A rental firm hires out handling robots to forges and machine shops, often for only a few months. It needs a floor-mounted six-axis arm with a gripper that lifts steel half-shafts out of a crate and loads two machining lines, two shifts a day. Operators change with every hire, so arms get driven into the ends of their travel. Units move between sites by crane, and the firm's own fitters repair them. Control cabinets exist already and are not part of the order.

| Need | Target or limit |
|---|---|
| Volume | 300 a year |
| Payload at the tool flange, any attitude, gripper extra | 24 kg |
| Reach, vertical axis to wrist centre | 2,048 mm |
| Half-shaft held in the gripper, any attitude | 10 kg |
| Waist | at least 300° of turn, at 150°/s |
| Repeatability at full reach | ±0.1 mm |
| Mass with gripper | at most 350 kg |
| Supply | 380 V three-phase, 4.5 kW mean; air at 6 bar |
| Protection against oil mist and scale | IP54 |
| Floor plate in the fleet | four M16 on a 335 mm square, two 12 mm pins 260 mm apart |
| Tool face | ISO 9409-1-100-6-M8 |
| Loss of power or air | arm and shaft stay held |
| After an emergency stop | one person can free any single axis |
| Waist, shoulder or elbow driven into its end | no damage at full drive torque; at full speed, only small, cheap pieces renewed |
| Repair | motors of those three axes change without parting the links |
| Works cost, without cabinet | about €15,000 |

---

## What the loads ask

Reach is 190 mm from waist to shoulder, 715 of lower arm, and √(1,135² + 135²) = 1,143 from elbow to wrist centre: 2,048 mm. The flange lies 168 further out. The payload alone asks 24 × 9.81 × 2.03 = 478 N m of the shoulder. With the links stretched out level I estimate 1,420 N m.

## Half the shoulder's load goes to a spring

A 3 kW motor and a 145:1 cycloidal reducer give 9.8 × 145 × 0.85 = 1,200 N m, and the reducer is rated at 1,225. Both fall short of 1,420.

| Option | At full reach | Verdict |
|---|---|---|
| Larger motor and reducer | carries it all | dearer, and a motor type used only once |
| Counterweight at 0.4 m | 700 N m needs 178 kg | arm near 470 kg; limit 350 |
| Spring balancer | about 700 N m, from an estimated 16 kg | chosen |

The balancer swings on trunnions behind the shoulder and pulls a pin 138 mm from the shoulder axis. Two nested springs of 20 and 12 N/mm are pressed by up to 158 mm: 32 × 158 = 5.1 kN, times 0.138 m, is 700 N m. Their stress swings by an estimated 400 to 420 MPa, so two-shift life must be tested. The price is shoulder travel: 60° back and 85° forward.

## Cables through a turning waist

An outside loop would sweep round with 340° of turn and catch on crates. The cables therefore rise through a 60 mm bore on the waist axis. That needs a hollow reducer with the motor beside it: gears of 25 and 80 teeth before 36.75:1 make 117.6:1. At 3,000 rpm the waist turns at 153°/s.

The nine lines lie in three quarters of a turn under the base's deck, at least 950 mm between seals, so 170° twists them by less than 180° a metre. Gear play of 0.16 mm at 80 mm radius becomes 0.16 / 80 / 36.75 × 2,048 = 0.11 mm at full reach. For this the bores that set the mesh are held to 0.065 mm. With every fit at its worst the play is 0.20 mm.

## A wrist that goes into a crate

Motor 5 is 147 mm long and its reducer 46. In line on the bend axis they would reach 49 + 193 = 242 mm to one side of the wrist's middle, where the cover now ends at 128. That would spoil access to the crate. The motor lies across the forearm instead, 290 mm behind the axis, with a toothed belt under the side cover. The wrist stays 256 mm wide over its covers.

The forearm's slimmest tube section is about 104 × 106 mm with 7 mm walls. Even the elbow's peak of 1,960 N m would bend it with only 1,960 / 48.5 cm³ = 40 MPa, half the yield of untreated A356.

## Torque, axis by axis

| Axis | Needed at rest, N m | Drive rated / peak, N m | Brake, N m |
|---|---|---|---|
| Waist | none | 920 / 2,450 | 2,350 |
| Shoulder | 980 at worst, balanced (estimate) | 1,200 / 3,060 | 2,900 |
| Elbow | about 670 (estimate) | 720 / 1,960 | 1,100 |
| Forearm roll | 70 with a 10 kg shaft | 113 / 339 | 172 |
| Wrist bend | 70 with a 10 kg shaft | 113 / 178 | 160 |
| Flange roll | little; the shaft is gripped at its middle | 47 / 127 | 75 |

The shaft hangs 486 mm from the wrist centre: 10 × 9.81 × 0.486 = 48 N m, plus about 22 for wrist and gripper. The waist reducer's own bearings carry the arm: an estimated 1,750 N m of tilt at rest against 3,920 allowed, a figure to confirm with the supplier. The wrist has a second bearing in the far cheek.

## Ends that give way before the castings

A stop with both halves cast on would scrap a link in a crash. One half of each stop is therefore a turned pin of 42CrMo4 in a bored socket, with a polyurethane sleeve on its tip. The shoulder post has a 28 mm stem and yields at 2,155 mm³ × 650 MPa / 59 mm = 23.7 kN. At the forward end, peak drive torque and the stretched arm's weight, less the balancer, bring (3,060 + 1,420 − 700) / 0.163 = 23.2 kN. Its shank is 40 mm thick, so the stem folds before it; the cast socket's strength has yet to be worked out.

## Holding a shaft without power

Jaws that close by air drop the part when air fails. Two permanent magnets hold without it, and air only releases them. Hardened, serrated vees leave 1,800 N of pull. With friction of 0.4 in a vee of 120° that holds 1,800 × 0.4 / sin 60° = 830 N along the shaft, where 24 kg at 0.5 g asks 24 × 9.81 × 1.5 = 353 N, and a power cut up to 550. Pull and friction on oily or scaled shafts must be measured, and the magnets enlarged if they fall short.

## What is cast, turned, cut and bought

The cost aim and 300 a year settle the links. Die-casting tools for pieces up to a metre long would not pay back, and weldments need jigs, stress relief and the same machining. Sand casting asks for draft, 3 mm of stock on machined faces, and openings that carry the cores.

| Pieces | Material | Process |
|---|---|---|
| Base, turret | ductile iron | sand cast, milled |
| Lower arm, elbow housing, forearm, wrist body, side covers, balancer housing | A356 | sand cast, milled |
| Gears | 16MnCr5 | hobbed, case-hardened, ground |
| Balancer rod, trunnion, crank and stop pins | 42CrMo4 | turned; rod chromed |
| Rod eye, piston, journal, cable tubes, tool flange | C45 | milled or turned |
| Balancer cap, motor parts, gripper plates | 6061-T6 | turned or milled |
| Covers, clamp rings, panel, rail, elbow stop lug | sheet and plate steel | laser cut |
| Balancer and gripper springs | spring steel | coiled |
| Gaskets | NBR | laser cut |
| Gripper guide rods | stainless steel 303 | turned |
| Brake release board | FR4 | etched, components placed |

Iron ends at the shoulder joint, so it loads no lifting axis. An iron forearm would weigh 2.6 times as much, and the elbow has only about 50 N m to spare.

Motors, reducers, bearings, seals, belt, magnets and connectors are bought. Cost also decides three repeats: axes 1 and 2 share one motor, axes 4 and 5 another, and axes 5 and 6 one reducer size.

## Building and repairing it

Reducer 1 goes into the turret from below, and the turret onto the base. Shoulder drive and lower arm follow, then the balancer, built on the bench. It is pinned at dead centre, with the arm about 12° forward, while a screw in its lid jacks the rod out. Elbow, forearm, wrist, harness and gripper come last.

Motors 1 to 3 are reached from outside; they sit on pilots with four screws each and draw out with their pinions; the arm must be propped first. Six guarded buttons in the base panel each free one brake, fed by a key switch in the cabinet that no stop cuts; the buyer has yet to say if his cabinets take one. A freed shoulder or elbow sinks, so it must be slung first. Three M12 threads on the turret take eyebolts, each good for 340 kg in straight pull under a spreader.

## Check against the brief

| Target | Verdict |
|---|---|
| 300 a year | served by sand casting and machining |
| 24 kg at the flange | not shown: the elbow has about 7% left on estimated link masses; work these out, and enlarge its drive if they are heavier |
| 2,048 mm | met |
| 10 kg shaft, any attitude | torque met: 70 of 113 N m at rest; reaching every attitude with the conduit on is to be worked out |
| Waist 300°, 150°/s | met: 340°, 153°/s at rated motor speed |
| ±0.1 mm | to be tested; the waist gears alone give 0.11 mm of total play, 0.20 at worst, so pinions must be matched to the measured centres |
| 350 kg | estimated 305 kg; to be weighed |
| 380 V, 4.5 kW mean; 6 bar | motor voltage and magnet release pressure to be confirmed with the suppliers; mean draw to be tested |
| IP54 | to be tested |
| Floor plate, tool face | met: M16 on 335 mm, 12 mm pins 260 mm apart; six M8 on 100 mm |
| Power or air lost | arm met at rest, every brake exceeding its load; grip and stopping in motion to be tested |
| Freeing one axis | provided, but for the key switch; to be tested with one person rigging the sling |
| Driven into its end | to be tested: with the arm's weight added, full torque comes close to yielding the shoulder post (23.2 of 23.7 kN) and the elbow pins, so both need thicker stems or stronger steel; full speed likewise |
| Motors 1 to 3 | met by layout |
| Two-shift duty | spring life to be tested |
| €15,000 | not costed; served by sand castings, the balancer and the repeated drives |

Weak spots I accept:
- In the gripper, 24 kg is allowed only up to 40° from plumb, and 17 kg in any attitude.
- Motor 4 comes out only after the forearm and its reducer.

Still open:
- Axes 4 to 6 have no mechanical stop. Freed by hand, they can overwind and tear leads or the conduit, so stops must be added.
- The gripper's conduit limits axes 4 and 6 while it is fitted; if that costs attitudes, it must be rerouted.

design.py (build123d, millimetres) builds the pieces and their assembly, and ends with product, the parts list, where each made piece names the folder of its shop programs. Its other words: bodies: what moves as one, the first standing still; joins: how the copies of a body hold; joints: a tree, each at 0 in the pose drawn; stops: copies that meet at the end of a range; loops: pins that close a linkage; couples: gears, screws, belts and cables; springs: their two ends; cables: drawn only; order: each copy with the way it comes from, and how far; show: about six seconds of the product at work; stands: false if it is held, hung or bolted down; mounted: what a wall, door or bench holds; yearly: how many are made in a year; spec: the ratings, loads, sizes and flows of such a product; drives: what moves each axis; tools: tool points with their payload; tolerances: datums, sizes and fits that matter, by piece. Part 1 of 5:

FILE: design.py
"""Six-axis handling robot: 24 kg at 2,048 mm, spring-balanced shoulder, magnet gripper."""

import functools
import math
from bisect import bisect
from itertools import accumulate
from typing import NamedTuple

from build123d import *


# ---------------------------------------------------------------- axes
SHOULDER_X, SHOULDER_Z = 190, 412
LOWER_ARM, LEAN = 715, 44
RISE, FOREARM, PITCH = 135, 1135, 2
WRIST_BEND, FLANGE_OUT = -92, 168

# ---------------------------------------------------------------- shop sizes
STOCK, DRAFT, LEAD_IN = 3, 1.5, 0.5
RUN, SLIP, PRESS, PILOT_PLAY = 0.06, 0.04, 0.06, 0.08  # on the diameter, all taken on the shaft
H7_PILOT, K5_SEAT = 0.02, 0.01  # the middle of each band: the h7 pilot of a motor or cycloidal reducer is so much under size, a k5 bearing seat so much over
MESH_POSITION, LINE_POSITION, FORK_POSITION = 0.065, 0.04, 0.08  # the zone of a bore that sets a gear's mesh, of one in line with another, and of one across the fork
BUSH_PRESS = 0.04  # a stock bush is so much over size, outside and inside: pressed into H7, its bore closes to nominal and leaves RUN
ZERO_PIN = 8
COARSE = {3: 0.5, 4: 0.7, 5: 0.8, 6: 1, 8: 1.25, 10: 1.5, 12: 1.75, 16: 2, 20: 2.5}
CLEAR = {3: 3.4, 4: 4.5, 5: 5.5, 6: 6.6, 8: 9, 10: 11, 12: 13.5, 16: 18}
HEAD = {3: 5.5, 4: 7, 5: 8.5, 6: 10, 8: 13, 10: 16, 12: 18}
SINK = {4: 8, 5: 10, 6: 11, 8: 15, 10: 18, 12: 20}
KEY = {3: 2.5, 4: 3, 5: 4, 6: 5, 8: 6, 10: 8, 12: 10}
SHAFT_KEY = {14: (5, 2.3), 24: (8, 3.3), 28: (8, 3.3), 42: (6, 2.3)}  # DIN 6885: width, depth in the hub
GASKET, GASKET_FREE = 1, 1.2
TRANSIT_SPREAD = 1.8  # how far a tightened cable transit would swell beyond the wall that it seals on
O_RING_DEEP, O_RING_WIDE = 1.5, 2.8  # the gland of a 2 mm cord
O_RING_LEAD = (1, 30)  # width and angle of the lead-in of a bore into which an O-ring is pushed; the ring stands 0.5 proud


def ring(d, n, start=0.0, centre=(0, 0)):
    return [(centre[0] + d / 2 * math.cos(a), centre[1] + d / 2 * math.sin(a)) for a in (math.radians(start + 360 * k / n) for k in range(n))]


def polar(r, angle):
    return ring(2 * r, 1, angle)[0]


def grid(xs, ys):
    return [(x, y) for x in xs for y in ys]


def both(v, about=0):
    return about - v, about + v


def mirrored(points):
    """The same pattern seen from the other side."""
    return [(x, -y) for x, y in points]


def up(z, x=0, y=0):
    return Plane((x, y, z), (1, 0, 0), (0, 0, 1))


def down(z, x=0, y=0):
    return Plane((x, y, z), (1, 0, 0), (0, 0, -1))


def ahead(x, y=0):
    return Plane((x, y, 0), (0, 1, 0), (1, 0, 0))


def behind(x, y=0):
    return Plane((x, y, 0), (0, 1, 0), (-1, 0, 0))


def side(x, z, angle=0):
    """A link's frame: X along it, Z along its joint toward the near side."""
    return Plane((x, 0, z), (math.cos(math.radians(angle)), 0, math.sin(math.radians(angle))), (0, -1, 0))


def radial(r, angle, z):
    """Looks outward from the Z axis."""
    return Plane((*polar(r, angle), z), (0, 0, 1), (*polar(1, angle), 0))


def across(clamp, x=0, y=0):
    """The two screws of a clamp whose bore runs along X."""
    return [(x, v) for v in both(clamp[1] / 2, y)]


CENTRE = [(0, 0)]


# ---------------------------------------------------------------- bought drives, catalogue sizes
class Motor(NamedTuple):
    frame: float
    corner: float
    flange: float
    pilot: float
    pilot_high: float
    pcd: float
    screw: int
    shaft: int
    shaft_long: float
    shaft_tap: int
    stator: float
    brake: float
    encoder: float
    rotor: float
    plug: float

    @property
    def holes(self):
        return ring(self.pcd, 4, 45)

    @property
    def length(self):
        return self.stator + self.brake + self.encoder

    @property
    def built_in(self):
        """It lies inside a link, with its plugs at the back and no O-ring."""
        return self.frame < 100


class Cycloidal(NamedTuple):
    """Depths are from the carrier's face."""
    length: float
    body: float
    flange: float
    flange_from: float
    flange_to: float
    case_screw: int
    case_holes: list
    carrier: float
    carrier_screw: int
    carrier_holes: list
    dowel: list
    bore: float


LARGE = Motor(130, 165, 12, 110, 6, 145, 8, 28, 60, 8, 135, 45, 42, 76, 30)
MEDIUM = Motor(100, 135, 10, 95, 6, 115, 6, 24, 45, 8, 115, 36, 34, 58, 24)
SMALL = Motor(60, 80, 6, 50, 3, 70, 4, 14, 30, 5, 68, 33, 24, 34, 10)
SMALL_LONG = SMALL._replace(stator=90)
MOTOR1_ANGLE = 165
CYCLO1 = Cycloidal(80, 200, 250, 48, 70, 10, ring(228, 16, 33.75 - MOTOR1_ANGLE)[:14], 170, 12, ring(138, 9), [polar(69, 20)], 85)
CYCLO2 = Cycloidal(84, 204, 244, 30, 54, 10, ring(224, 12, 15), 170, 12, ring(138, 12, 15), [polar(45, 0)], 44)
CYCLO3 = Cycloidal(74, 150, 189, 19, 37, 8, ring(168, 12, 15), 124, 10, ring(96, 9, 20), [polar(48, 0)], 38)
PILOT_DEEP, DOWEL = 4, 8
# strain wave reducer, size 40, hollow
WAVE4_D, WAVE4_BODY, WAVE4_LONG, WAVE4_SHAFT, WAVE4_BORE, WAVE4_SINK = 170, 160, 63, 42, 34, 26
WAVE4_OUT_HOLES, WAVE4_FIXED_HOLES = ring(150, 8, 22.5), ring(116, 12, 225)[:10]
WAVE4_DOWEL = [polar(75, 0)]
# strain wave reducer, size 25
WAVE_HUB, WAVE_BODY, WAVE_FLANGE, WAVE_FRONT, WAVE_BACK, WAVE_LONG = 67, 86, 107, 26, 38, 46
WAVE_OUT_HOLES, WAVE_CASE_HOLES, WAVE_PILOT = ring(44, 8, 22.5), ring(96, 10, 18), 3
WAVE_DOWEL, SMALL_DOWEL, WAVE_CAP = [polar(28, 0)], 4, (22, 7)

# ---------------------------------------------------------------- base
FOOT, FOOT_HIGH, ANCHORS = 375, 22, grid(both(167.5), both(167.5))
LOCATING = grid(both(130), [-170])
PLINTH_TOP, IRON_WALL = 76, 10
DECK_TOP, DECK_UNDER = 84, 62
NECK_R, DRUM_R, DRUM_FROM, DRUM_TOP = 139, 168, 105, 147
BOX_BACK, BOX_FRONT, BOX_WIDE, BOX_TOP = -316, -178, 292, 122
BOX_MOUTH, FLOOR_HOLE, FLOOR_RECESS = (256, 92, 8), 190, 5
FLOOR_COVER, FLOOR_SCREWS, FLOOR_DRAIN, EARTH_AT = 228, ring(210, 6), 6, polar(62, 140)
DRAIN_CHANNEL, DRAIN_CHANNEL_Y = (12, 92, 5.5), -150  # from the floor cover to the foot's edge
GATE, GATE_Z, GATE_SEAL_X, GATE_SEAL_THICK = (170, 44, 8), 40, -186, 12  # the cables' way out of the connector box
GATE_HOLES = {"power 1": (-43, 54, 11), "encoder 1": (32, 49, 7), "power 2": (44, 54, 11), "encoder 2": (77, 52, 7), "power trunk": (15, 37, 13),  # y, z, diameter
              "signal trunk": (66, 44, 11), "user": (22, 25, 8), "air": (8, 25, 8), "arm earth": (-47, 30, 4), "base earth": (54, 26, 4)}
GREASE1_INLET, GREASE1_NIPPLE, GREASE1_SEAL = polar(62, 100), (-11, 181, 46), 10  # under the carrier, and in the plinth's far wall
WAIST_STOP_R, WAIST_STOP_ANGLE, WAIST_LUG, WAIST_LUG_TOP = 190, 40, (48, 24, 5), 144
ZERO1_AT = polar(157, 100)
PANEL, PANEL_THICK = (284, 114, 6), 4
PANEL_SCREWS = grid(both(135), both(30)) + grid((-74, 0, 76), both(52))
HAN_AT, HAN_CUT, HAN_HOLES = (-107, -48), (35, 62, 2), grid(both(16), both(41.5))  # Han 10 B bulkhead housing
AIR_AT, USER_AT, AIR_HOLE, USER_HOLE = (0, 24), (0, -18), 17, 25
SERVICE_X, SERVICE_Y, SERVICE, SERVICE_WINDOW = 74, -23, (80, 48, 5), (58, 34, 4)
SERVICE_SCREWS, SERVICE_THICK = grid(both(34.5), both(15)), 3
BOARD, BOARD_HOLES, BOARD_GAP, BOARD_THICK = (100, 80, 3), grid(both(44), both(26)), 40, 1.6
SUPPLY_PLUG, CONTROL_PLUG, PACK_PLUG, BACKUP_PLUG, BRAKE_PLUGS = (-42, -6), (-3.75, -16), (12, -32), (26, -32), [(11 * k - 27.5, 33) for k in range(6)]
PACK, PACK_SCREWS, LAMP_AT = (54, 30, 16), [(-20, 0), (20, 0)], (44, 0)
BUTTONS, BUTTON_PLUGS = [(x, y) for x in (-27, 0, 27) for y in (35, 12)], [(x - 1.65, 3) for x, _ in BRAKE_PLUGS]
BUTTON_THREAD, BUTTON_GUARD, BUTTON_LONG = (12, 0.75), (18, 7), 20
AIR_THREAD, USER_THREAD = (16.662, 1.337), (24, 1.5)  # G3/8 and M24 x 1.5
TUBE1_D, TUBE1_BORE, TUBE1_FLANGE, TUBE1_TOP, TUBE1_SCREWS = 68, 60, (92, 6), 222, ring(80, 4, 45)
TUBE1_SEAL_Z, TUBE1_BUSH = DECK_TOP + 10, (54, 68, 4, 30)  # the bush's bore, flange, its thickness, and length

# ---------------------------------------------------------------- turret
TRAY_UNDER, TRAY_TOP, TRAY_PARTING = 188, 202, 195
TRAY = [(-222, -253, 22), (222, -222, 53), (226, -4, 62), (0, 0, 182), (-140, 30, 78), (-222, -74, 22)]
HUB_FACE = DECK_TOP - PILOT_DEEP + CYCLO1.flange_to
DOME_R, DOME_TOP, MOTOR1_FACE = 104, 226, 234
GEAR1_MODULE, GEAR1_TEETH, PINION1_TEETH, GEAR1_Z, GEAR1_WIDE = 2, 80, 25, 176, 18
MOTOR1_AT = polar(GEAR1_MODULE * (GEAR1_TEETH + PINION1_TEETH) / 2, MOTOR1_ANGLE)
GEAR1_SCREWS, BEARING1, BEARING1_Z, SEAL1 = ring(106, 6), (85, 110, 13), 198, (68, 85, 8)  # 6817
GEAR1_BORE, TRAY_CLAMP, TRAY_PAD = 90, (48, -165), TRAY_TOP + 3
# The waist's mesh has 0.16 of backlash, or 0.11 of play at full reach. The bores' position (0.065), the motor pilot's play (0.035), the centre gear's
# fit and bearing (0.05) and run-out (0.02) move the centres by 0.17 at worst, which takes 0.125 of it.
GEAR1_BACKLASH, BEARING1_FLOAT = 0.08, 1  # off each gear's teeth; free over the bearing's outer ring
CABLE_SEAL, CABLE_SEAL_Z, COLLAR_R, TRUNK_AT = (72, 16), TUBE1_TOP + 2, 47, (0, -7)  # closes the tube of axis 1, and turns with the turret
MOTOR_LANES = {"power 1": (-7, 13), "encoder 1": (-16, 6), "power 2": (6, 13), "encoder 2": (16, 6)}
TRUNK_LANES = {"power trunk": (-6, 5), "signal trunk": (7, 4), "user": (5, -6), "air": (-4, -6), "arm earth": (-11, -4)}
WAIST_LANES = {**MOTOR_LANES, **{name: (x + TRUNK_AT[0], y + TRUNK_AT[1]) for name, (x, y) in TRUNK_LANES.items()}}
LIFTING, LIFTING_PAD = [(240, -232), (-196, -18), (22, 156)], 34  # for three M12 eyebolts under a spreader, round the centre of mass
RIBS = [(-138, 330), (-115, 292), (-90, 268), (-66, 290), (-45, 350), (-18, 280), (5, 280)]  # angle, reach
TRUNNION = (-240, 405)
BALANCER_W, CHEEK_IN, CHEEK_OUT = 166, 91, 110
NEAR_CHEEK = [(*TRUNNION, 51), (-230, 203, 13), (236, 199, 9), (228, 332, -120)]
CHEEK_PANEL = [(*TRUNNION, 35), (-216, 232, 8), (108, 229, 5)]
CHEEK_PADS = [(-208, 207), (45, 207)]
FAR_CHEEK = [(*TRUNNION, 46), (-228, 205, 13), (-100, 205, 13)]
SHOULDER_R, SHOULDER_NEAR, SHOULDER_FAR = 138, 52, -64
PEDESTAL = [(0, 0, SHOULDER_R), (-92, -198, 22), (30, -198, 22)]
CARRIER_W = 112
SHOULDER_FACE, MOTOR2_FACE = CARRIER_W - CYCLO2.flange_to, 10
SHOULDER_LUGS, SHOULDER_LUG = (-45, 129), (46, 28, 5)
MARK_PAD_ANGLE, MARK_PAD = 50, (50, 22, 3)
FLANK_BOSS, FLANK_BOSS_AT, FLANK_ANGLE = (16, 5), (88, -131, 38), -27  # the round boss under the front lug: diameter and height, place, the way it faces
ZERO2_R, ZERO2_ANGLE = 150, 146

# ---------------------------------------------------------------- balancer
CRANK_R, CRANK_ANGLE, CRANK_FACE = 138, 103.5, 149.5
CAN_R, CAN_WALL, CAN_BACK, CAN_FRONT, CAP_THICK, CAN_PLUG = 87, 11, -108, 208, 14, 56
CAP_SCREWS, PLUG_SCREWS = ring(163, 12, 15), ring(70, 4, 45)
TRUNNION_SEAT, TRUNNION_BUSH, TRUNNION_CAP, TRUNNION_SCREWS = 30, (22, 25, 10), (60, 6), ring(45, 4, 45)
ROD_D, ROD_LONG, ROD_BUSH, ROD_THREAD = 25, 306, (25, 32, 50), 20
EYE_R, EYE_WIDE, EYE_LONG, EYE_BUSH = 27, 26, 54, (35, 39, 26)
PISTON_D, PISTON_THICK = 146, 12
# Two nested springs of opposite hand, 32 N/mm together; over the whole stroke they swing by 400 and 420 MPa.
SPRING_D, SPRING_WIRE, SPRING_COILS, SPRING_FREE = 142, 13, 6.75, 312
INNER_D, INNER_WIRE, INNER_COILS, INNER_FREE, SPRING_STEP = 108, 10, 8.75, 302, 5
SPRING_SPIGOT, INNER_SPIGOT = SPRING_D - 2 * SPRING_WIRE - 2, INNER_D - 2 * INNER_WIRE - 2
CRANK_SEAT, CRANK_COLLAR, CRANK_CAP, LID_THICK = (30, 24), (30.1, 42, 2.5), (54, 10), 6  # seat, collar and lid

# ---------------------------------------------------------------- lower arm
ARM_IN, ARM_PARTING, ARM_CREASE, ARM_OUT, ARM_WALL = CARRIER_W - PILOT_DEEP, 181, 187, 225, 8
HUB_R, HEAD_R = 132, 102
ARM = [(0, 0, HUB_R), (140, -330, -200), (400, 560, 694), (LOWER_ARM, 0, HEAD_R), (560, 190, -120), (380, 962, -905), (190, 202, -125)]
ARM_CHAMFERS = (12, 29, 32, 11, 15, 15, 15)
HUB_RECESS, HEAD_RECESS, HUB_LEDGE, HEAD_LEDGE, BOLT_FLOOR = 106, 82, 146, 158, 128
HUB_KEYHOLE, HEAD_KEYHOLE = [(40, -22, 58), (148, -25, 54)], [(628, -16, 38), (680, -10, 44)]
ARM_RIDGES, ARM_BOSS = [(230, -84, 34), (560, -70, 44)], (539, -54, 8)
HUB_COVER, HUB_COVER_SCREWS, HEAD_COVER, HEAD_COVER_SCREWS, COVER_SHEET = 196, ring(182, 4, 45), 150, ring(137, 4), 2
HUB_CLAMP, HEAD_CLAMP = (165, -22), (-43, -14)
BOW, BOW_R, BOW_END = [(82, -226, 280), (280, -352, 422)], 95, 105  # the trunk's corners over the tray, its radius, and where it turns in to the hub's clamp
TIE, TIES_AT = (28, 1.3, 5), (0.27, 0.62)  # the bore, thickness and width of a cable tie, and the share of the bow at which each sits
HEAD_COVER_THICK, CARRIER_RING, CARRIER_SEAL = 6, 3, 56
ARM_CLAMP_W = HEAD_LEDGE + HEAD_COVER_THICK
SHOULDER_BUFFER, ELBOW_BUFFERS = polar(163, -35), [(LOWER_ARM + x, y) for x, y in (polar(115, -94), polar(120, 182))]
BUFFER, ELBOW_BUFFER = (24, 32, 20), (18, 32, 20)  # a buffer is a sleeve on the tip of a stop pin: bore, outside, length
STOP_POST, STOP_FOOT, STOP_CONES = (28, 56), (46, 6), (3, 2)  # the shoulder's post and its foot; the cone at the root of that post and of an elbow pin
WAIST_SOCKET, SHOULDER_SOCKET, ELBOW_SOCKET, SOCKET_WALL = (28, 53), (40, 72), (32, 54), 15
ARM_EARTH_AT = (104, -54)

# ---------------------------------------------------------------- elbow housing
ALLOY_WALL = 7
ELBOW_FACE, MOTOR3_FACE, BARREL_R, BARREL_FAR = CARRIER_W - CYCLO3.flange_to, 22, 102, -22
MOUTH_X, WAVE4_FACE, CASE4_THICK, CASE4_D, CASE4_SEAT = 296, 301, 40, 172, 14
BULKHEAD_X = WAVE4_FACE - WAVE4_LONG - CASE4_THICK
ELBOW_ROWS = [(-3, 113, 137, -11, 11, 2.2, 0), (0, 98, 151, -24, 24, 2.2, 0), (5, 79, 167, -39, 39, 2.2, 0), (14, 57, 183, -53, 53, 2.3, 0),
              (30, 32, 199, -67, 67, 2.3, 0), (55, 5, 211, -77, 77, 2.4, 0), (88, -10, 220, -83, 83, 2.4, 0), (140, 20, 226, -89, 89, 2.3, 0),
              (200, 35, 230, -95, 95, 2.1, 0), (255, 39, 231, -97, 97, 2, 0), (MOUTH_X + 2 * STOCK, 41, 229, -95, 95, 2, 0)]
ELBOW_HOLLOW = [(9, 95, 155, -26, 26, 2.2, 0), (20, 64, 178, -48, 48, 2.3, 0), (34, 39, 192, -60, 60, 2.3, 0), (57, 13, 204, -70, 70, 2.4, 0),
                (88, -2, 213, -76, 76, 2.4, 0), (140, 28, 219, -82, 82, 2.3, 0), (200, 42, 223, -88, 88, 2.1, 0)]
GEAR4_MODULE, GEAR4_TEETH, PINION4_TEETH, GEAR4_WIDE, GEAR4_POCKET = 1.5, 43, 25, 14, 29
MOTOR4_DROP = GEAR4_MODULE * (GEAR4_TEETH + PINION4_TEETH) / 2
HATCH_AT, HATCH_W, HATCH, HATCH_HOLE = (128, 132), 97, (116, 104, 14), (84, 72, 12)
HATCH_SCREWS, HATCH_THICK, JUNCTION, JUNCTION_SCREWS = grid(both(49), both(43)), 4, (76, 60, 44), grid(both(30), both(22))
RAIL_W, RAIL_THICK, RAIL_FROM, RAIL_TO, RAIL_LOW, RAIL_HIGH = 101, 8, 238, 690, RISE - 2, RISE + 44
RAIL_SCREWS = grid((248, 282), (RISE + 18, RISE + 35))
POSTS_X, POST, POST_SCREWS, CLAMP_Y = (428, 660), (35, 126, 6), [(-8, 12), (8, 32)], 98
VALVE_AT, VALVE, VALVE_SCREWS = (338, RISE + 96), (56, 42, 44), [(-12, -13), (12, -13)]
BRACKET_X, BRACKET_W, BRACKET_WIDE, BRACKET_LOW, BRACKET_TOP, BRACKET_LONG, BRACKET_THICK = 132, 84, 56, RISE + 36, RISE + 112, 87, 6
BRACKET_SCREWS, BRACKET_BEND = [(BRACKET_X - 16, RISE + 48), (BRACKET_X + 16, RISE + 48)], 6
HOSE_CLAMP, HARNESS_CLAMP, HARNESS_CLAMP_W = (24, 38, 26), (30, 50, 23), 38  # bore, span of the screws, height of the bore
GREASE3 = [(0, 63)]
GREASE4_X, GREASE4_SKIN = 224, {0: 96, 270: 96.6}  # the filler and the vent of axis 4, and the housing's greatest radius round each
LUG_ANGLE, LUG_REACH, LUG_R, LUG_THICK, LUG_FACE = 103, 168, 20, 12, 86
LUG_FOOT_R, LUG_FOOT_ANGLE, LUG_DOWEL = 111, 4, (12, 40)
ZERO3_R, ZERO3_ANGLE, ZERO4_X = 113, -61, (284, 310)
HOSE_D = 20

# ---------------------------------------------------------------- forearm, from the wrist centre
ROOT_X = WAVE4_FACE - FOREARM
ROOT_R, ROOT_SEAT, ROOT_BORE, ROOT_MOUTH, ROOT_WASHER = 88, 18, 60, 80, (8.4, 15, 1.6)
ROOT_NOTCH = (44, 24, 8)  # long, wide, and how far its floor lies under the screw; milled from the side, for a flat seat
FORE_ROWS = [(-806, -64, 64, -64, 64, 2, 0), (-740, -58, 58, -58, 58, 2, 0), (-620, -52, 52, -53, 53, 2, 0), (-500, -53, 53, -56, 56, 2.1, 0), (-400, -56, 56, -68, 68, 2.6, 0),
             (-300, -60, 60, -78, 78, 3.1, 0), (-200, -65, 65, -81, 81, 3.4, 0), (-120, -68, 68, -83, 83, 3.6, 0), (-40, -62, 62, -80, 80, 3.6, 0)]
FORK_GAP, PAD_W, CROTCH = 62, 88, -140
COVER_OUTLINE, COVER_HIGH, COVER_WALL, COVER_SLOPE = [(-318, 0, 43), (0, 0, 86)], 39, 4, 12
COVER_SCREWS = [(x, s * y) for x, y in ((-346, 23), (-215, 50), (-105, 65), (30, 73), (73, 30)) for s in (1, -1)]
COVER_SEAT = 10
TUBE_BOSS, TUBE_BOSS_W, DRAIN_PLUG_AT = (-380, -18, 12), 78, (-72, -76, 76)  # the round boss behind the near cover; the plug that drains the belt's room
WAVE5_FACE, BELT_SPAN, PLATE5_THICK, PLATE5_SLOTS, PLATE5_TRAVEL = 49, 290, 6, grid(both(42), both(10)), 4
PLATE5 = [(49, 23, 8), (-24, 23, 8), (-43, 10, 9), (-43, -10, 9), (-24, -23, 8), (49, -23, 8)]
PULLEY_TEETH, BELT_PITCH, BELT_WIDE, PULLEY_W = 24, 5, 15, 96  # HTD 5M
NEAR_WINDOW, FAR_WINDOW, FAR_WINDOW_X = (68, 66, 6), (148, 56, 20), -247
TENSION_X, TENSION, TENSION_SCREWS = -222, (12, 30, 8), [(0, -9), (0, 9)]
BEARING5, BEARING5_W, JOURNAL_BORE, JOURNAL_SCREWS = (80, 100, 10), 73, 46, ring(70, 6, 30)  # 6816
SEAL5, SEAL5_W, BEARING5_FLOAT = (80, 95, 8), 64, 0.5
TUBE4_D, TUBE4_BORE, TUBE4_SEAT, TUBE4_FLANGE, TUBE4_LONG = 32, 27, (36, 9), (44, 3), 108
TUBE4_CONE = (1, 3)  # leads the tube into its seal from the lip's side
# Under the far cover, seen from that side: motor 6's two leads lie one over the other, and wind round axis 5 like a clock spring.
LEADS, LEAD_CLAMP, LEAD_TAB = [(6, 14), (5, 21)], (12, 10, 26, 3), 10  # diameter and height of each; the clamp's length, width, height and foot; its screw's offset
LOOP_OUTER, LOOP_INNER, LOOP_LANE, LOOP_WRAP = (65, 59), 25, 12, 490  # radii where the outer turn starts and ends, and at the journal's clamp, the slant of the way in, degrees round
LOOP_END = 90 + LOOP_LANE - LOOP_WRAP + WRIST_BEND
LOOP_CLAMP_X, COUPLING_X, FEED_CLAMP_X, MOTOR5_CLAMP = -46, -122, -152, (-160, -26)  # along the way in; motor 5's leads have a clamp too
COUPLING = (26, 12, 28, 10)  # the length of each half, width, height, and how far the plug goes in

# ---------------------------------------------------------------- wrist and tool
WRIST_R, WRIST_HALF, NOSE_R, NOSE_FROM, NOSE_TO = 82, 59, 72, 123, 146
WRIST_PLUG, WRIST_PLUG_AT = (14, 24, 2), (26, 28)  # hole, head, height; along axes 6 and 5
WRIST_DRAFT, FACET_DEEP, FACET_TO = 3, 4, 45  # the flat on the front, which ends in a step
WAVE6_FACE, ADAPTER_BODY, ADAPTER_THICK, WRIST_INNER, WRIST_SPIGOT = 143, 83, 14, 39, 60
ADAPTER_X = WAVE6_FACE - WAVE_LONG
FLANGE_D, FLANGE_THICK, FLANGE_RECESS, FLANGE_HOLES, FLANGE_PIN = 125, 20, (63, 6), ring(100, 6, 30), [polar(50, 0)]  # ISO 9409-1-100-6-M8
DISC_D, DISC_THICK, DISC_PIN = 140, 10, 6
COLUMN_THICK, COLUMN_TOP, COLUMN_FOOT, COLUMN_LONG, COLUMN_WINDOWS = 54, 84, 56, 156, [(42, 42), (102, 26)]
COLUMN_PANEL, COLUMN_PANEL_DEEP = [(-24, 20, 6), (24, 20, 6), (13, 140, 6), (-13, 140, 6)], 1.5  # sunk in both faces, round the windows
COLUMN_TOP_SCREWS, COLUMN_FOOT_SCREWS, HOSE_CLAMP_Z = grid(both(12), both(20)), grid(both(15), both(16)), 62
TOOL_PLATE, GUIDE_Y, HOSE_Y = (54, 172, 10), 43, COLUMN_TOP / 2 + HOSE_CLAMP[2]
GUIDE_D, GUIDE_BUSH, GUIDE_STROKE, GUIDE_SPACE = 12, (12, 16, 22, 14), 20, 71
GUIDE_PLAY, GLAND_THREAD = 0.2, (20, 1.5)  # the play takes up the scatter of the rods' threads; M20 x 1.5 to EN 60423
GUIDE_SPRING_D, GUIDE_WIRE, GUIDE_COILS, GUIDE_FREE = 22, 2, 6, 72
BAR, MAGNET, MAGNET_Y, MAGNET_SCREWS, POLE_HIGH = (54, 176, 12), (52, 80, 36), 43, [(-16, -24), (16, 24)], 8
POLE_VEE, POLE_TEETH = (120, 5, 2), (4, 0.6)  # the vee's angle, the width and height of its floor; the teeth's pitch and depth
SENSOR, SENSOR_SCREWS = (48, 44, 22), [(-15, 0), (15, 0)]

# ---------------------------------------------------------------- frames of the links
SHOULDER = side(SHOULDER_X, SHOULDER_Z).location
LOWER = side(SHOULDER_X, SHOULDER_Z, 90 + LEAN).location
ELBOW = LOWER * Pos(LOWER_ARM, 0) * Rot(0, 0, PITCH - 90 - LEAN)
FORE = ELBOW * Pos(FOREARM, RISE)
WRIST = FORE * Rot(0, 0, WRIST_BEND)
TOOL = WRIST * ahead(FLANGE_OUT).location
CRANK = polar(CRANK_R, CRANK_ANGLE)
CRANK_AT = (LOWER * Pos(*CRANK)).position
ROD_REACH = math.hypot(CRANK_AT.X - TRUNNION[0], CRANK_AT.Z - TRUNNION[1])
BALANCER = side(*TRUNNION, math.degrees(math.atan2(CRANK_AT.Z - TRUNNION[1], CRANK_AT.X - TRUNNION[0]))).location * Pos(0, 0, BALANCER_W)
PANEL_FACE = Plane((BOX_BACK, 0, BOX_TOP / 2), (0, -1, 0), (-1, 0, 0))


# ---------------------------------------------------------------- outlines and drafted bodies
def tangents(circles):
    """A taut band round circles (x, y, r), anticlockwise; a negative r is hollow. For each: where it runs on, its middle, where it runs off."""
    ways = []
    for (x0, y0, r0), (x1, y1, r1) in zip(circles, [*circles[1:], circles[0]]):
        ways.append(math.atan2(y1 - y0, x1 - x0) + math.asin((r0 - r1) / math.hypot(x1 - x0, y1 - y0)))
    arcs = []
    for k, (x, y, r) in enumerate(circles):
        turn = (ways[k] - ways[k - 1]) % math.tau - (math.tau if r < 0 else 0)
        arcs.append([(x + r * math.sin(a), y - r * math.cos(a)) for a in (ways[k - 1], ways[k - 1] + turn / 2, ways[k])])
    return arcs


def inset(circles, by):
    return [(x, y, r - b) for (x, y, r), b in zip(circles, by if isinstance(by, tuple) else [by] * len(circles))]


def oblong(wide, high, r, at=(0, 0)):
    return [(at[0] + sx * (wide / 2 - r), at[1] + sy * (high / 2 - r), r) for sx, sy in ((1, 1), (-1, 1), (-1, -1), (1, -1))]


def band(circles, z=0.0):
    if len(circles) == 1:
        return Wire.make_circle(circles[0][2], up(z, *circles[0][:2]))
    arcs, edges = [[Vector(*p, z) for p in arc] for arc in tangents(circles)], []
    for arc, following in zip(arcs, [*arcs[1:], arcs[0]]):
        edges += [Edge.make_three_point_arc(*arc), Edge.make_line(arc[2], following[0])]
    return Wire(edges)


def stacked(circles, levels, edges=()):
    """A ruled loft of an outline through levels (z, inset), with the edges at (z, radius) rounded."""
    solid = Solid.make_loft([band(inset(circles, by), z) for z, by in levels], ruled=True)
    for z, r in edges:
        solid = solid.fillet(r, [e for e in solid.edges() if abs((e @ 0).Z - z) < 1e-3 and abs((e @ 1).Z - z) < 1e-3])
    return solid


def drafted(circles, parting, *ends, edge=0, draft=DRAFT):
    """An outline at the parting, drawn with draft to one end or both."""
    levels = sorted([(parting, 0), *((z, abs(z - parting) * math.tan(math.radians(draft))) for z in ends)])
    return stacked(circles, levels, [(z, edge) for z in ends if edge])


def prism(circles, z0, z1):
    return Solid.extrude(Face(band(circles, z0)), (0, 0, z1 - z0))


def rod(d, z0, z1, at=(0, 0)):
    return Solid.make_cylinder(d / 2, abs(z1 - z0), up(min(z0, z1), *at))


def block(x0, x1, y0, y1, z0, z1):
    return Solid.make_box(x1 - x0, y1 - y0, z1 - z0, up(z0, x0, y0))


def turned(profile):
    """A body of revolution about Z through corners (diameter, z); a third number rounds the corner."""
    face = Face(Wire.make_polygon([(p[0] / 2, 0, p[1]) for p in profile]))
    for d, z, r in (p for p in profile if len(p) == 3):
        face = face.fillet_2d(r, [face.vertices().sort_by_distance((d / 2, 0, z))[0]])
    return Solid.revolve(face, 360, Axis.Z)


def sleeve(outside, inside=(), c=LEAD_IN):
    """The profile of a stepped shaft or bush from lengths (diameter, from, to), with every outer corner chamfered."""
    def chain(steps, way):
        points = []
        for k, (d, z0, z1) in enumerate(steps):
            opens = k == 0 or (steps[k - 1][0] - d) * way < -2 * c
            closes = k == len(steps) - 1 or (steps[k + 1][0] - d) * way < -2 * c
            points += [(d - 2 * c * way, z0), (d, z0 + c)] if opens and d else [(d, z0)]
            points += [(d, z1 - c), (d - 2 * c * way, z1)] if closes and d else [(d, z1)]
        return points
    return chain(outside, 1) + chain(inside or [(0, outside[0][1], outside[-1][2])], -1)[::-1]


def section(x, y0, y1, z0, z1, n, mid, slope):
    """The outline across X at x. n: 2 an ellipse, 3 full, 6 nearly square. Both halves lean in from mid by slope, the draft."""
    y, half, edges = (y0 + y1) / 2, (y1 - y0) / 2, []
    for high in (z1 - mid, z0 - mid):
        lean = min(slope * abs(high), 0.6 * half)
        turns = [k * math.pi / 400 for k in range(401)]
        rise = [abs(math.sin(t)) ** (2 / n) if 0 < k < 400 else 0 for k, t in enumerate(turns)]
        fine = [Vector(x, y + (half - lean * r) * math.copysign(abs(math.cos(t)) ** (2 / n), math.cos(t)), mid + high * r) for t, r in zip(turns, rise)]
        run = [0, *accumulate((b - a).length for a, b in zip(fine, fine[1:]))]
        spots = [(bisect(run, s := run[-1] * k / 12) - 1, s) for k in range(1, 12)]
        points = [fine[0], *(fine[i] + (fine[i + 1] - fine[i]) * ((s - run[i]) / (run[i + 1] - run[i])) for i, s in spots), fine[-1]]
        ways = [Vector(0, -lean, way * high).normalized() * (run[-1] / 12) for way in (1, -1)]
        edges.append(Edge.make_spline(points, ways, parameters=list(range(13)), scale=False))
    return Wire(edges)


def even(rows, count=22):
    """Rows at even steps, on curves that pass through the given ones and never overshoot them."""
    steps = [math.hypot(b[0] - a[0], max(abs(v - u) for u, v in zip(a[1:5], b[1:5]))) for a, b in zip(rows, rows[1:])]
    rates = [[(v - u) / h for u, v in zip(a, b)] for a, b, h in zip(rows, rows[1:], steps)]
    slopes = [rates[0], *([2 * p * q / (p + q) if p * q > 0 else 0 for p, q in zip(a, b)] for a, b in zip(rates, rates[1:])), rates[-1]]
    out = []
    for i in range(count):
        s, k = i * sum(steps) / (count - 1), 0
        while k < len(steps) - 1 and s > steps[k]:
            s, k = s - steps[k], k + 1
        t, h = s / steps[k], steps[k]
        out.append([(1 + 2 * t) * (1 - t) ** 2 * a + t * (1 - t) ** 2 * h * p + t * t * (3 - 2 * t) * b + t * t * (t - 1) * h * q
                    for a, b, p, q in zip(rows[k], rows[k + 1], slopes[k], slopes[k + 1])])
    return out


def flowing(rows, wall=0.0):
    """A smooth solid along X through rows (x, y0, y1, z0, z1, n, mid), or with wall the room inside it."""
    if wall:
        near = [(rows[max(k - 1, 0)], rows[min(k + 1, len(rows) - 1)]) for k in range(len(rows))]
        rows = [(r[0], *(r[i] + wall * math.hypot(1, (b[i] - a[i]) / (b[0] - a[0])) * (1 if i % 2 else -1) for i in range(1, 5)), *r[5:]) for r, (a, b) in zip(rows, near)]
    rows = even(rows)
    near = [(rows[max(k - 1, 0)], rows[min(k + 1, len(rows) - 1)]) for k in range(len(rows))]
    steep = [min(math.hypot(1, max(abs(b[1] - a[1]), abs(b[2] - a[2])) / (b[0] - a[0])), 4) for a, b in near]
    return Solid.make_loft([section(*r, math.tan(math.radians(DRAFT)) * s) for r, s in zip(rows, steep)])


# ---------------------------------------------------------------- machined features
class Cut(NamedTuple):
    """A feature that is cut into a face. The plane looks out of the metal; over is the metal that may stand above it."""
    name: str
    kind: str
    plane: Plane
    points: list
    size: float | list
    depth: float
    over: float = 0
    through: bool = False
    pitch: float = 0
    lead: tuple = (LEAD_IN, 45)


def faced(name, plane, outline, over=STOCK + 1, points=CENTRE):
    return Cut(name, "face", plane, points, outline if isinstance(outline, list) else [(0, 0, outline / 2)], 0, over)


def pocket(name, plane, outline, depth, over=0):
    return Cut(name, "pocket", plane, CENTRE, outline, depth, over)


def bore(name, plane, d, depth, points=CENTRE, over=0, through=False):
    return Cut(name, "bore", plane, points, d, depth, over, through)


def seat(name, plane, d, depth, points=CENTRE, through=False):
    """An H7 bore with a lead-in."""
    return Cut(name, "seat", plane, points, d, depth, 0, through)


def sealed_seat(name, plane, d, depth, through=False):
    """The same for a pilot that carries an O-ring."""
    return seat(name, plane, d, depth, through=through)._replace(lead=O_RING_LEAD)


def drilled(name, plane, points, d, depth, over=0):
    return Cut(name, "drill", plane, points, d, depth, over, True)


def sunk(name, plane, points, d, depth, over=0):
    return Cut(name, "sink", plane, points, d, depth, over)


def tapped(name, plane, points, size, depth, through=False, over=0, pitch=None):
    return Cut(name, "tap", plane, points, size, depth, over, through, pitch or COARSE[size])


def reamed(name, plane, points, d, depth, through=False, over=0):
    return Cut(name, "ream", plane, points, d, depth, over, through)


def drill_depth(cut):
    """How deep the full diameter of the drill goes."""
    if cut.through:
        return cut.depth
    return cut.depth + (2.5 * cut.pitch if cut.kind == "tap" else 1.5)


def cutter(cut):
    d, top = cut.size, cut.over
    if cut.kind in ("face", "pocket"):
        return prism(d, -cut.depth, top)
    if cut.kind == "seat":
        wide, angle = cut.lead
        return turned([(0, -cut.depth), (d, -cut.depth), (d, -wide / math.tan(math.radians(angle))), (d + 2 * wide, 0), (0, 0)])
    if cut.kind in ("tap", "ream") and not cut.through:
        core, deep = d - (cut.pitch if cut.kind == "tap" else 0.2), drill_depth(cut)
        return turned([(0, -deep - core / 2 / math.tan(math.radians(70))), (core, -deep), (core, -cut.depth), (d, -cut.depth), (d, top), (0, top)])
    return rod(d, -cut.depth, top)


def machine(cuts):
    """Cuts the features into the part that is being built."""
    for large in (True, False):
        tools = [cut.plane.location * Pos(*p) * cutter(cut) for cut in cuts if (cut.kind in ("face", "pocket", "bore", "seat")) == large for p in cut.points]
        if tools:
            add(tools, mode=Mode.SUBTRACT)


def one(shape):
    return max(shape.solids(), key=lambda s: s.volume)


# ---------------------------------------------------------------- base
@functools.cache
def base_skin():
    half = FOOT / 2
    plinth = [c for k in range(4) for c in [(*ring(2 * math.hypot(x, y), 1, math.degrees(math.atan2(y, x)) + 90 * k)[0], r) for x, y, r in ((half - 19, 124, 16), (170, 170, -26), (124, half - 19, 16))]]
    with BuildPart() as skin:
        add(stacked(oblong(FOOT, FOOT, 20), [(-STOCK, 0.2), (0, 0), (FOOT_HIGH, 0.8)], [(FOOT_HIGH, 3)]))
        add(drafted(plinth, 1, PLINTH_TOP, edge=8, draft=2))
        add(stacked(oblong(BOX_FRONT - BOX_BACK + STOCK + 2.5, BOX_WIDE + 6, 10, ((BOX_BACK - STOCK - 2.5 + BOX_FRONT) / 2, 0)), [(-STOCK, 0.2), (0, 0), (BOX_TOP, 3)], [(BOX_TOP, 3)]))
        add(turned([(0, PLINTH_TOP - 6), (2 * NECK_R + 20, PLINTH_TOP - 6), (2 * NECK_R, PLINTH_TOP + 6, 6), (2 * NECK_R, DRUM_FROM - 4, 5), (2 * DRUM_R, DRUM_FROM, 4), (2 * DRUM_R - 2, DRUM_TOP, 3), (0, DRUM_TOP)]))
        with Locations(Rot(0, 0, WAIST_STOP_ANGLE + 180)):
            add(prism(oblong(*WAIST_LUG, (WAIST_STOP_R - 10, 0)), PLINTH_TOP - 8, WAIST_LUG_TOP))
        with Locations(*[Rot(0, 0, WAIST_STOP_ANGLE + 15 + 30 * k) * ahead(DRUM_R + 3).location for k in range(12)]):
            add(prism(oblong(56, 27, 7, (0, DRUM_FROM + 23)), -9, 0), mode=Mode.SUBTRACT)
        cup = 2 * (NECK_R - IRON_WALL)
        add(turned([(0, DECK_TOP + STOCK), (CYCLO1.carrier + 22, DECK_TOP + STOCK), (CYCLO1.carrier + 34, PLINTH_TOP + 2), (cup - 2, PLINTH_TOP + 2, 5), (cup, DRUM_FROM + 7, 5),
                    (2 * DRUM_R - 32, DRUM_FROM + 10, 5), (2 * DRUM_R - 29, DRUM_TOP + 1), (0, DRUM_TOP + 1)]), mode=Mode.SUBTRACT)
        add(drafted([(*ZERO1_AT, 10)], DRUM_FROM + 4, DRUM_TOP))
    return one(skin.part)


@functools.cache
def base_room():
    """Cable space under the deck and the connector box."""
    with BuildPart() as room:
        add(stacked([(*p, 16) for p in ((156, -96), (156, 96), (96, 156), (-96, 156), (-156, 96), (-156, -96), (-96, -156), (96, -156))], [(16, -1), (PLINTH_TOP - IRON_WALL, 1)], [(16, 4), (PLINTH_TOP - IRON_WALL, 4)]))
        add(stacked(oblong(BOX_FRONT - BOX_BACK - 24, BOX_WIDE - 2 * IRON_WALL, 8, ((BOX_BACK + BOX_FRONT) / 2 + 1, 0)), [(9, 0), (BOX_TOP - 9, 1)], [(9, 4), (BOX_TOP - 9, 4)]))
        add(ahead(0).location * prism(oblong(*GATE, (0, GATE_Z)), BOX_FRONT - 30, -140))
        add(PANEL_FACE.location * prism(oblong(*BOX_MOUTH), -30, 12))
        add(turned([(0, -STOCK - 1), (FLOOR_HOLE, -STOCK - 1), (FLOOR_HOLE, 11), (FLOOR_HOLE + 12, 17), (0, 17)]))
        add(turned([(0, DECK_UNDER - STOCK), (CYCLO1.carrier, DECK_UNDER - STOCK), (CYCLO1.carrier + 24, PLINTH_TOP - IRON_WALL + 2), (0, PLINTH_TOP - IRON_WALL + 2)]), mode=Mode.SUBTRACT)
        add(rod(TUBE1_D - 2 * STOCK, 40, DECK_TOP + STOCK + 1))
    return one(room.part)


NIPPLE_FACE = Plane(GREASE1_NIPPLE, (1, 0, 0), (0, 1, 0))
BASE_CUTS = [
    faced("foot", down(0), oblong(FOOT / 2 - BOX_BACK + 90, FOOT + 80, 30, ((FOOT / 2 + BOX_BACK) / 2, 0))),
    bore("floor cover recess", down(0), FLOOR_COVER + 2, FLOOR_RECESS),
    pocket("drain channel", down(0), oblong(*DRAIN_CHANNEL, (0, DRAIN_CHANNEL_Y)), FLOOR_RECESS - COVER_SHEET),
    tapped("floor cover", down(FLOOR_RECESS), FLOOR_SCREWS, 4, 16 - FLOOR_RECESS, True),
    faced("deck underside", down(DECK_UNDER), CYCLO1.carrier - 6),
    sealed_seat("cable tube seat", down(DECK_UNDER), TUBE1_D, DECK_TOP - PILOT_DEEP - DECK_UNDER, through=True),
    tapped("cable tube", down(DECK_UNDER), TUBE1_SCREWS, 4, 10),
    tapped("earth screw", down(DECK_UNDER), mirrored([EARTH_AT]), 5, 10),
    drilled("anchors", down(0), ANCHORS, CLEAR[16], FOOT_HIGH + 1),
    reamed("locating holes", down(0), mirrored(LOCATING), 12, 14),
    faced("deck", up(DECK_TOP), CYCLO1.carrier + 36),
    seat("carrier pilot", up(DECK_TOP), CYCLO1.carrier, PILOT_DEEP),
    drilled("carrier screws", up(DECK_TOP - PILOT_DEEP), mirrored(CYCLO1.carrier_holes), CLEAR[12], DECK_TOP - PILOT_DEEP - DECK_UNDER),
    reamed("dowel", up(DECK_TOP - PILOT_DEEP), mirrored(CYCLO1.dowel), DOWEL, 11),
    bore("grease inlet O-ring seat", up(DECK_TOP - PILOT_DEEP), GREASE1_SEAL + 4, O_RING_DEEP, [GREASE1_INLET]),
    tapped("grease inlet", down(DECK_UNDER), mirrored([GREASE1_INLET]), 8, DECK_TOP - PILOT_DEEP - DECK_UNDER, True),
    sunk("grease nipple seat", NIPPLE_FACE.offset(2), CENTRE, 20, 2, 2),
    tapped("grease nipple", NIPPLE_FACE, CENTRE, 10, 11, True),
    reamed("zero hole", up(DRUM_TOP), [ZERO1_AT], ZERO_PIN, 12),
    sunk("anchor spot faces", up(FOOT_HIGH), ANCHORS, 32, 2, 1),
    faced("panel face", PANEL_FACE, oblong(BOX_WIDE + 70, BOX_TOP + 70, 30), 2 * STOCK + 1),
    tapped("panel", PANEL_FACE, PANEL_SCREWS, 4, 8),
]


def make_base():
    with BuildPart() as base:
        add(base_skin())
        add(base_room(), mode=Mode.SUBTRACT)
        machine(BASE_CUTS)
    return base.part


# ---------------------------------------------------------------- turret
NEAR_SIDE = side(0, 0).location
NEAR_W, FAR_W = BALANCER_W + CHEEK_OUT, BALANCER_W - CHEEK_OUT
WAIST_STOP_AT, WAIST_STOP_FACE = polar(WAIST_STOP_R, WAIST_STOP_ANGLE), TRAY_PAD - WAIST_SOCKET[1]
GEAR1_ROOM, PINION1_ROOM, PINION1_FLOOR = GEAR1_MODULE * (GEAR1_TEETH + 2) + 8, GEAR1_MODULE * (PINION1_TEETH + 2) + 8, MOTOR1_FACE - LARGE.shaft_long - 14


@functools.cache
def turret_tray():
    with BuildPart() as tray:
        add(drafted(TRAY, TRAY_PARTING, TRAY_UNDER, TRAY_TOP, edge=5, draft=4))
        add(drafted([(0, 0, DOME_R)], TRAY_PARTING, DOME_TOP, edge=12, draft=4))
        fillet(tray.edges(Select.NEW), 6)
        boss = CYCLO1.flange + 10
        add(turned([(0, HUB_FACE - STOCK), (boss, HUB_FACE - STOCK), (boss + 3, TRAY_UNDER + 2), (0, TRAY_UNDER + 2)]))
        add(turned([(2 * DRUM_R - 18, HUB_FACE + 1, 2), (2 * DRUM_R, HUB_FACE + 1, 3), (2 * DRUM_R + 3, TRAY_UNDER + 2), (2 * DRUM_R - 21, TRAY_UNDER + 2)]))
        for angle, reach in RIBS:
            with Locations(Rot(0, 0, angle)):
                add(Solid.make_loft([Wire.make_polygon([(x, -6, TRAY_UNDER + 2), (x, -4, z), (x, 4, z), (x, 6, TRAY_UNDER + 2)]) for x, z in ((DRUM_R - 4, HUB_FACE + 10), (reach - 12, TRAY_UNDER - 1))], True))
        add(drafted([(*polar(WAIST_STOP_R - 2, WAIST_STOP_ANGLE + a), 27) for a in both(3)], TRAY_PARTING, WAIST_STOP_FACE - STOCK, TRAY_PAD + STOCK))
        add(drafted([(*ZERO1_AT, 10)], TRAY_PARTING, HUB_FACE + 1))
        add(drafted([(*MOTOR1_AT, PINION1_ROOM / 2 + IRON_WALL)], TRAY_PARTING, HUB_FACE + 1, TRAY_TOP - 1))
        add(drafted(oblong(LARGE.frame + 8, LARGE.frame + 8, 14, MOTOR1_AT), TRAY_PARTING + 1, MOTOR1_FACE + STOCK, draft=2))
        add(drafted(oblong(70, 26, 8, TRAY_CLAMP), TRAY_TOP - 2, TRAY_PAD + STOCK, draft=10))
        add([drafted([(*at, LIFTING_PAD / 2)], TRAY_TOP - 2, TRAY_PAD + STOCK, draft=10) for at in LIFTING])
        add(drafted([(0, 0, COLLAR_R)], DOME_TOP - 2, MOTOR1_FACE, draft=5))
    return one(tray.part)


@functools.cache
def turret_cheeks():
    with BuildPart() as near:
        add(stacked(NEAR_CHEEK, [(BALANCER_W + CHEEK_IN, 0), (NEAR_W + 1, 0)], [(BALANCER_W + CHEEK_IN, 4), (NEAR_W + 1, 5)]))
        add(drafted(CHEEK_PANEL, NEAR_W + 2, NEAR_W - 6, draft=15), mode=Mode.SUBTRACT)
        add(rod(TRUNNION_CAP[0] + 2, NEAR_W - 10, NEAR_W + 4, TRUNNION))
        for at in CHEEK_PADS:
            add(drafted(oblong(58, 26, 4, at), NEAR_W - 4, NEAR_W + 4, draft=8))
    with BuildPart() as far:
        add(stacked(FAR_CHEEK, [(FAR_W + 3, 0), (BALANCER_W - CHEEK_IN, 0)], [(FAR_W + 3, 4), (BALANCER_W - CHEEK_IN, 4)]))
        add(rod(TRUNNION_CAP[0] + 2, FAR_W - STOCK, FAR_W + 8, TRUNNION))
    return [NEAR_SIDE * one(cheek.part) for cheek in (near, far)]

@functools.cache
def turret_shoulder():
    with BuildPart() as shoulder:
        add(stacked(PEDESTAL, [(SHOULDER_FAR, 5), (SHOULDER_FAR + 12, 0), (SHOULDER_NEAR - 16, 0), (SHOULDER_NEAR, 7)], [(SHOULDER_FAR + 12, 10), (SHOULDER_NEAR - 16, 10), (SHOULDER_NEAR, 3)]))
        add(drafted([(0, 0, CYCLO2.flange / 2 + 5)], SHOULDER_NEAR - 4, SHOULDER_FACE + STOCK, draft=8))
        for angle in SHOULDER_LUGS:
            with Locations(Rot(0, 0, angle)):
                add(stacked(oblong(*SHOULDER_LUG, (SHOULDER_R + 12, 0)), [(-12, 0), (SHOULDER_NEAR - 3, 0)], [(-12, 3), (SHOULDER_NEAR - 3, 3)]))
        with Locations(Rot(0, 0, MARK_PAD_ANGLE)):
            add(prism(oblong(20, MARK_PAD[0], 3, (SHOULDER_R + MARK_PAD[2] - 10, 0)), SHOULDER_NEAR - 2 - MARK_PAD[1], SHOULDER_NEAR - 2))
        add(Pos(*FLANK_BOSS_AT) * radial(0, FLANK_ANGLE, 0).location * turned([(0, -8), (FLANK_BOSS[0], -8), (FLANK_BOSS[0], FLANK_BOSS[1], 2), (0, FLANK_BOSS[1])]))
        add(prism([(*polar(r, ZERO2_ANGLE), 11) for r in (SHOULDER_R - 4, ZERO2_R)], SHOULDER_NEAR - 27, SHOULDER_NEAR - 3))
        hollow = prism([(0, 0, SHOULDER_R - 12), (-80, -176, 20), (26, -176, 20)], SHOULDER_FAR - 1, SHOULDER_NEAR - 13)
        add(hollow - rod(2 * SHOULDER_R - 20, MOTOR2_FACE + 4, SHOULDER_NEAR) - rod(LARGE.corner + 8, MOTOR2_FACE - STOCK, SHOULDER_NEAR), mode=Mode.SUBTRACT)
        add(rod(CYCLO2.body - 2 * STOCK, CARRIER_W - CYCLO2.length - 2, SHOULDER_FACE + STOCK), mode=Mode.SUBTRACT)
        add(rod(LARGE.pilot - 2 * STOCK, 0, SHOULDER_FACE), mode=Mode.SUBTRACT)
    return SHOULDER * one(shoulder.part)


@functools.cache
def turret_room():
    """The gear case of axis 1, as cored."""
    top = MOTOR1_FACE + STOCK + 1
    with BuildPart() as room:
        add(turned([(0, HUB_FACE - STOCK - 1), (CYCLO1.body - 2 * STOCK, HUB_FACE - STOCK - 1), (CYCLO1.body - 2 * STOCK, HUB_FACE + 9), (GEAR1_ROOM + 2, HUB_FACE + 9), (GEAR1_ROOM, BEARING1_Z + 1, 3),
                    (BEARING1[1] + 20, BEARING1_Z + 1), (BEARING1[1] + 10, BEARING1_Z - 4), (TUBE1_D - 2, BEARING1_Z - 4), (TUBE1_D - 2, top), (0, top)]))
        add(Pos(*MOTOR1_AT) * turned([(0, PINION1_FLOOR), (PINION1_ROOM, PINION1_FLOOR, 5), (PINION1_ROOM, BEARING1_Z + 4), (LARGE.pilot - 14, BEARING1_Z + 18), (LARGE.pilot - 2 * STOCK, top), (0, top)]))
    return room.part


def near(w, at=(0, 0)):
    return Plane(NEAR_SIDE * up(w, *at).location)


def far(w, at=(0, 0)):
    return Plane(NEAR_SIDE * down(w, *at).location)


AXIS2 = (SHOULDER_X, SHOULDER_Z)
TRAY_DRAINS, SHOULDER_HOLES = [(-190, -130), (190, -170), (30, -215)], ring(224, 4)  # they also take the clamping screws
GREASE1, GREASE2 = [polar(70, a) for a in both(75)], [(0, -77)]  # new grease goes in on one side of a reducer (axis 1: from the base), and drives the old out on the other
TURRET_CUTS = [
    faced("reducer 1 face", down(HUB_FACE), CYCLO1.flange + 30),
    sealed_seat("reducer 1 pilot", down(HUB_FACE), CYCLO1.body, 12),
    faced("centre gear clearance", down(BEARING1_Z - 1), BEARING1[1] + 24),
    seat("centre gear bearing", down(BEARING1_Z - 1), BEARING1[1], BEARING1[2] + 1 + BEARING1_FLOAT),
    bore("bearing relief", down(BEARING1_Z + BEARING1[2] + BEARING1_FLOAT), BEARING1[1] - 8, 2 - BEARING1_FLOAT),
    seat("lip seal", down(BEARING1_Z + BEARING1[2] + 2), SEAL1[1], SEAL1[2]),
    tapped("reducer 1", down(HUB_FACE), CYCLO1.case_holes, 10, 21),
    drilled("drains", down(TRAY_UNDER), mirrored(TRAY_DRAINS), CLEAR[8], TRAY_TOP - TRAY_UNDER),
    faced("stop pin face", down(WAIST_STOP_FACE, *WAIST_STOP_AT), 82),
    seat("stop pin", down(WAIST_STOP_FACE, *WAIST_STOP_AT), *WAIST_SOCKET, through=True),
    reamed("zero hole 1", down(HUB_FACE + 1, *ZERO1_AT), CENTRE, ZERO_PIN, TRAY_TOP - HUB_FACE - 1, True),
    faced("stop pin washer", up(TRAY_PAD, *WAIST_STOP_AT), 82),
    faced("lifting pads", up(TRAY_PAD), LIFTING_PAD + 2, points=LIFTING),
    tapped("eyebolts", up(TRAY_PAD), LIFTING, 12, TRAY_PAD - TRAY_UNDER + 3, True),
    faced("motor 1 face", up(MOTOR1_FACE, *MOTOR1_AT), oblong(LARGE.frame + 12, LARGE.frame + 12, 14)),
    seat("cable seal", up(MOTOR1_FACE), CABLE_SEAL[0], MOTOR1_FACE - CABLE_SEAL_Z),
    bore("cable tube clearance", up(CABLE_SEAL_Z), TUBE1_D + 2, CABLE_SEAL_Z - BEARING1_Z - BEARING1[2] - 2 - SEAL1[2], through=True),
    sealed_seat("motor 1 pilot", up(MOTOR1_FACE, *MOTOR1_AT), LARGE.pilot, LARGE.pilot_high + 1),
    tapped("motor 1", up(MOTOR1_FACE, *MOTOR1_AT), LARGE.holes, 8, 16),
    sunk("grease port", up(DOME_TOP), GREASE1, 18, 2, 1),
    tapped("grease port", up(DOME_TOP - 2), GREASE1, 10, DOME_TOP - BEARING1_Z - 1, True),
    faced("harness clamp pad", up(TRAY_PAD, *TRAY_CLAMP), oblong(76, 32, 12)),
    tapped("harness clamp", up(TRAY_PAD, *TRAY_CLAMP), [(y, x) for x, y in across(HARNESS_CLAMP)], 5, 11),
    faced("reducer 2 face", near(SHOULDER_FACE, AXIS2), CYCLO2.flange + 20),
    sealed_seat("reducer 2 pilot", near(SHOULDER_FACE, AXIS2), CYCLO2.body, CYCLO2.length - CYCLO2.flange_to + 1),
    tapped("reducer 2", near(SHOULDER_FACE, AXIS2), CYCLO2.case_holes, 10, 19),
    drilled("clamping holes", near(SHOULDER_FACE + STOCK, AXIS2), SHOULDER_HOLES, CLEAR[8], SHOULDER_FACE + STOCK - MOTOR2_FACE - 4),
    reamed("zero hole 2", near(SHOULDER_NEAR - 3, AXIS2), [polar(ZERO2_R, ZERO2_ANGLE)], ZERO_PIN, 24, True),
    faced("near trunnion face", near(NEAR_W, TRUNNION), TRUNNION_CAP[0] + 4, 5),
    seat("near trunnion", near(NEAR_W, TRUNNION), TRUNNION_SEAT, CHEEK_OUT - CHEEK_IN, through=True),
    tapped("near trunnion", near(NEAR_W, TRUNNION), TRUNNION_SCREWS, 5, 12),
    tapped("fork pocket pads", near(NEAR_W + 4), [(x + dx, z) for x, z in CHEEK_PADS for dx in both(14)], 6, 10),
    faced("motor 2 face", far(MOTOR2_FACE, AXIS2), LARGE.corner + 14),
    sealed_seat("motor 2 pilot", far(MOTOR2_FACE, AXIS2), LARGE.pilot, 16, through=True),
    tapped("motor 2", far(MOTOR2_FACE, AXIS2), LARGE.holes, 8, 16, True),
    tapped("grease port 2", far(MOTOR2_FACE, AXIS2), GREASE2, 10, 16, True),
    faced("far trunnion face", far(FAR_W, TRUNNION), TRUNNION_CAP[0] + 4),
    seat("far trunnion", far(FAR_W, TRUNNION), TRUNNION_SEAT, CHEEK_OUT - CHEEK_IN, through=True),
    tapped("far trunnion", far(FAR_W, TRUNNION), TRUNNION_SCREWS, 5, 12),
]


@functools.cache
def turret_skin():
    with BuildPart() as skin:
        add(turret_tray())
        add(turret_cheeks())
        add(turret_shoulder())
    return one(skin.part)


def make_turret():
    with BuildPart() as turret:
        add(turret_skin())
        add(turret_room(), mode=Mode.SUBTRACT)
        machine(TURRET_CUTS)
    return turret.part


# ---------------------------------------------------------------- balancer housing
@functools.cache
def can_skin():
    with BuildPart() as skin:
        add(ahead(0).location * turned([(0, CAN_BACK - STOCK - 2), (CAN_PLUG + 34, CAN_BACK - STOCK), (CAN_PLUG + 40, CAN_BACK + 1), (2 * CAN_R, CAN_BACK + 6, 24), (2 * CAN_R, CAN_FRONT - 30), (2 * CAN_R + 3, CAN_FRONT - 26),
                                        (2 * CAN_R + 3, CAN_FRONT + 2), (0, CAN_FRONT + STOCK + 2)]))
        add(drafted([(0, 0, 28)], 0, *both(CAN_R + 1 + STOCK), draft=3))
    return one(skin.part)


@functools.cache
def can_room():
    inside = 2 * (CAN_R - CAN_WALL)
    return ahead(0).location * turned([(0, CAN_BACK - 8), (CAN_PLUG, CAN_BACK - 8), (CAN_PLUG, CAN_BACK + 13), (inside - 1, CAN_BACK + 15, 12), (inside - 1, CAN_FRONT + 8), (0, CAN_FRONT + 8)])


CAN_SPIGOT = 2 * (CAN_R - CAN_WALL) + 2
CAN_CUTS = [
    faced("cap face", ahead(CAN_FRONT), 2 * CAN_R + 24, 2 * STOCK),
    seat("cap pilot", ahead(CAN_FRONT), CAN_SPIGOT, 6),
    tapped("cap", ahead(CAN_FRONT), CAP_SCREWS, 6, 17),
    faced("rear face", behind(CAN_BACK), CAN_PLUG + 46, 2 * STOCK),
    tapped("rear cover", behind(CAN_BACK), PLUG_SCREWS, 4, 8),
    faced("near trunnion face", up(CAN_R + 1), 56),
    seat("near bush", up(CAN_R + 1), TRUNNION_BUSH[1], CAN_WALL + 4, through=True),
    faced("far trunnion face", down(-CAN_R - 1), 56),
    seat("far bush", down(-CAN_R - 1), TRUNNION_BUSH[1], CAN_WALL + 4, through=True),
]


def make_balancer_housing():
    with BuildPart() as can:
        add(can_skin())
        add(can_room(), mode=Mode.SUBTRACT)
        machine(CAN_CUTS)
    return can.part
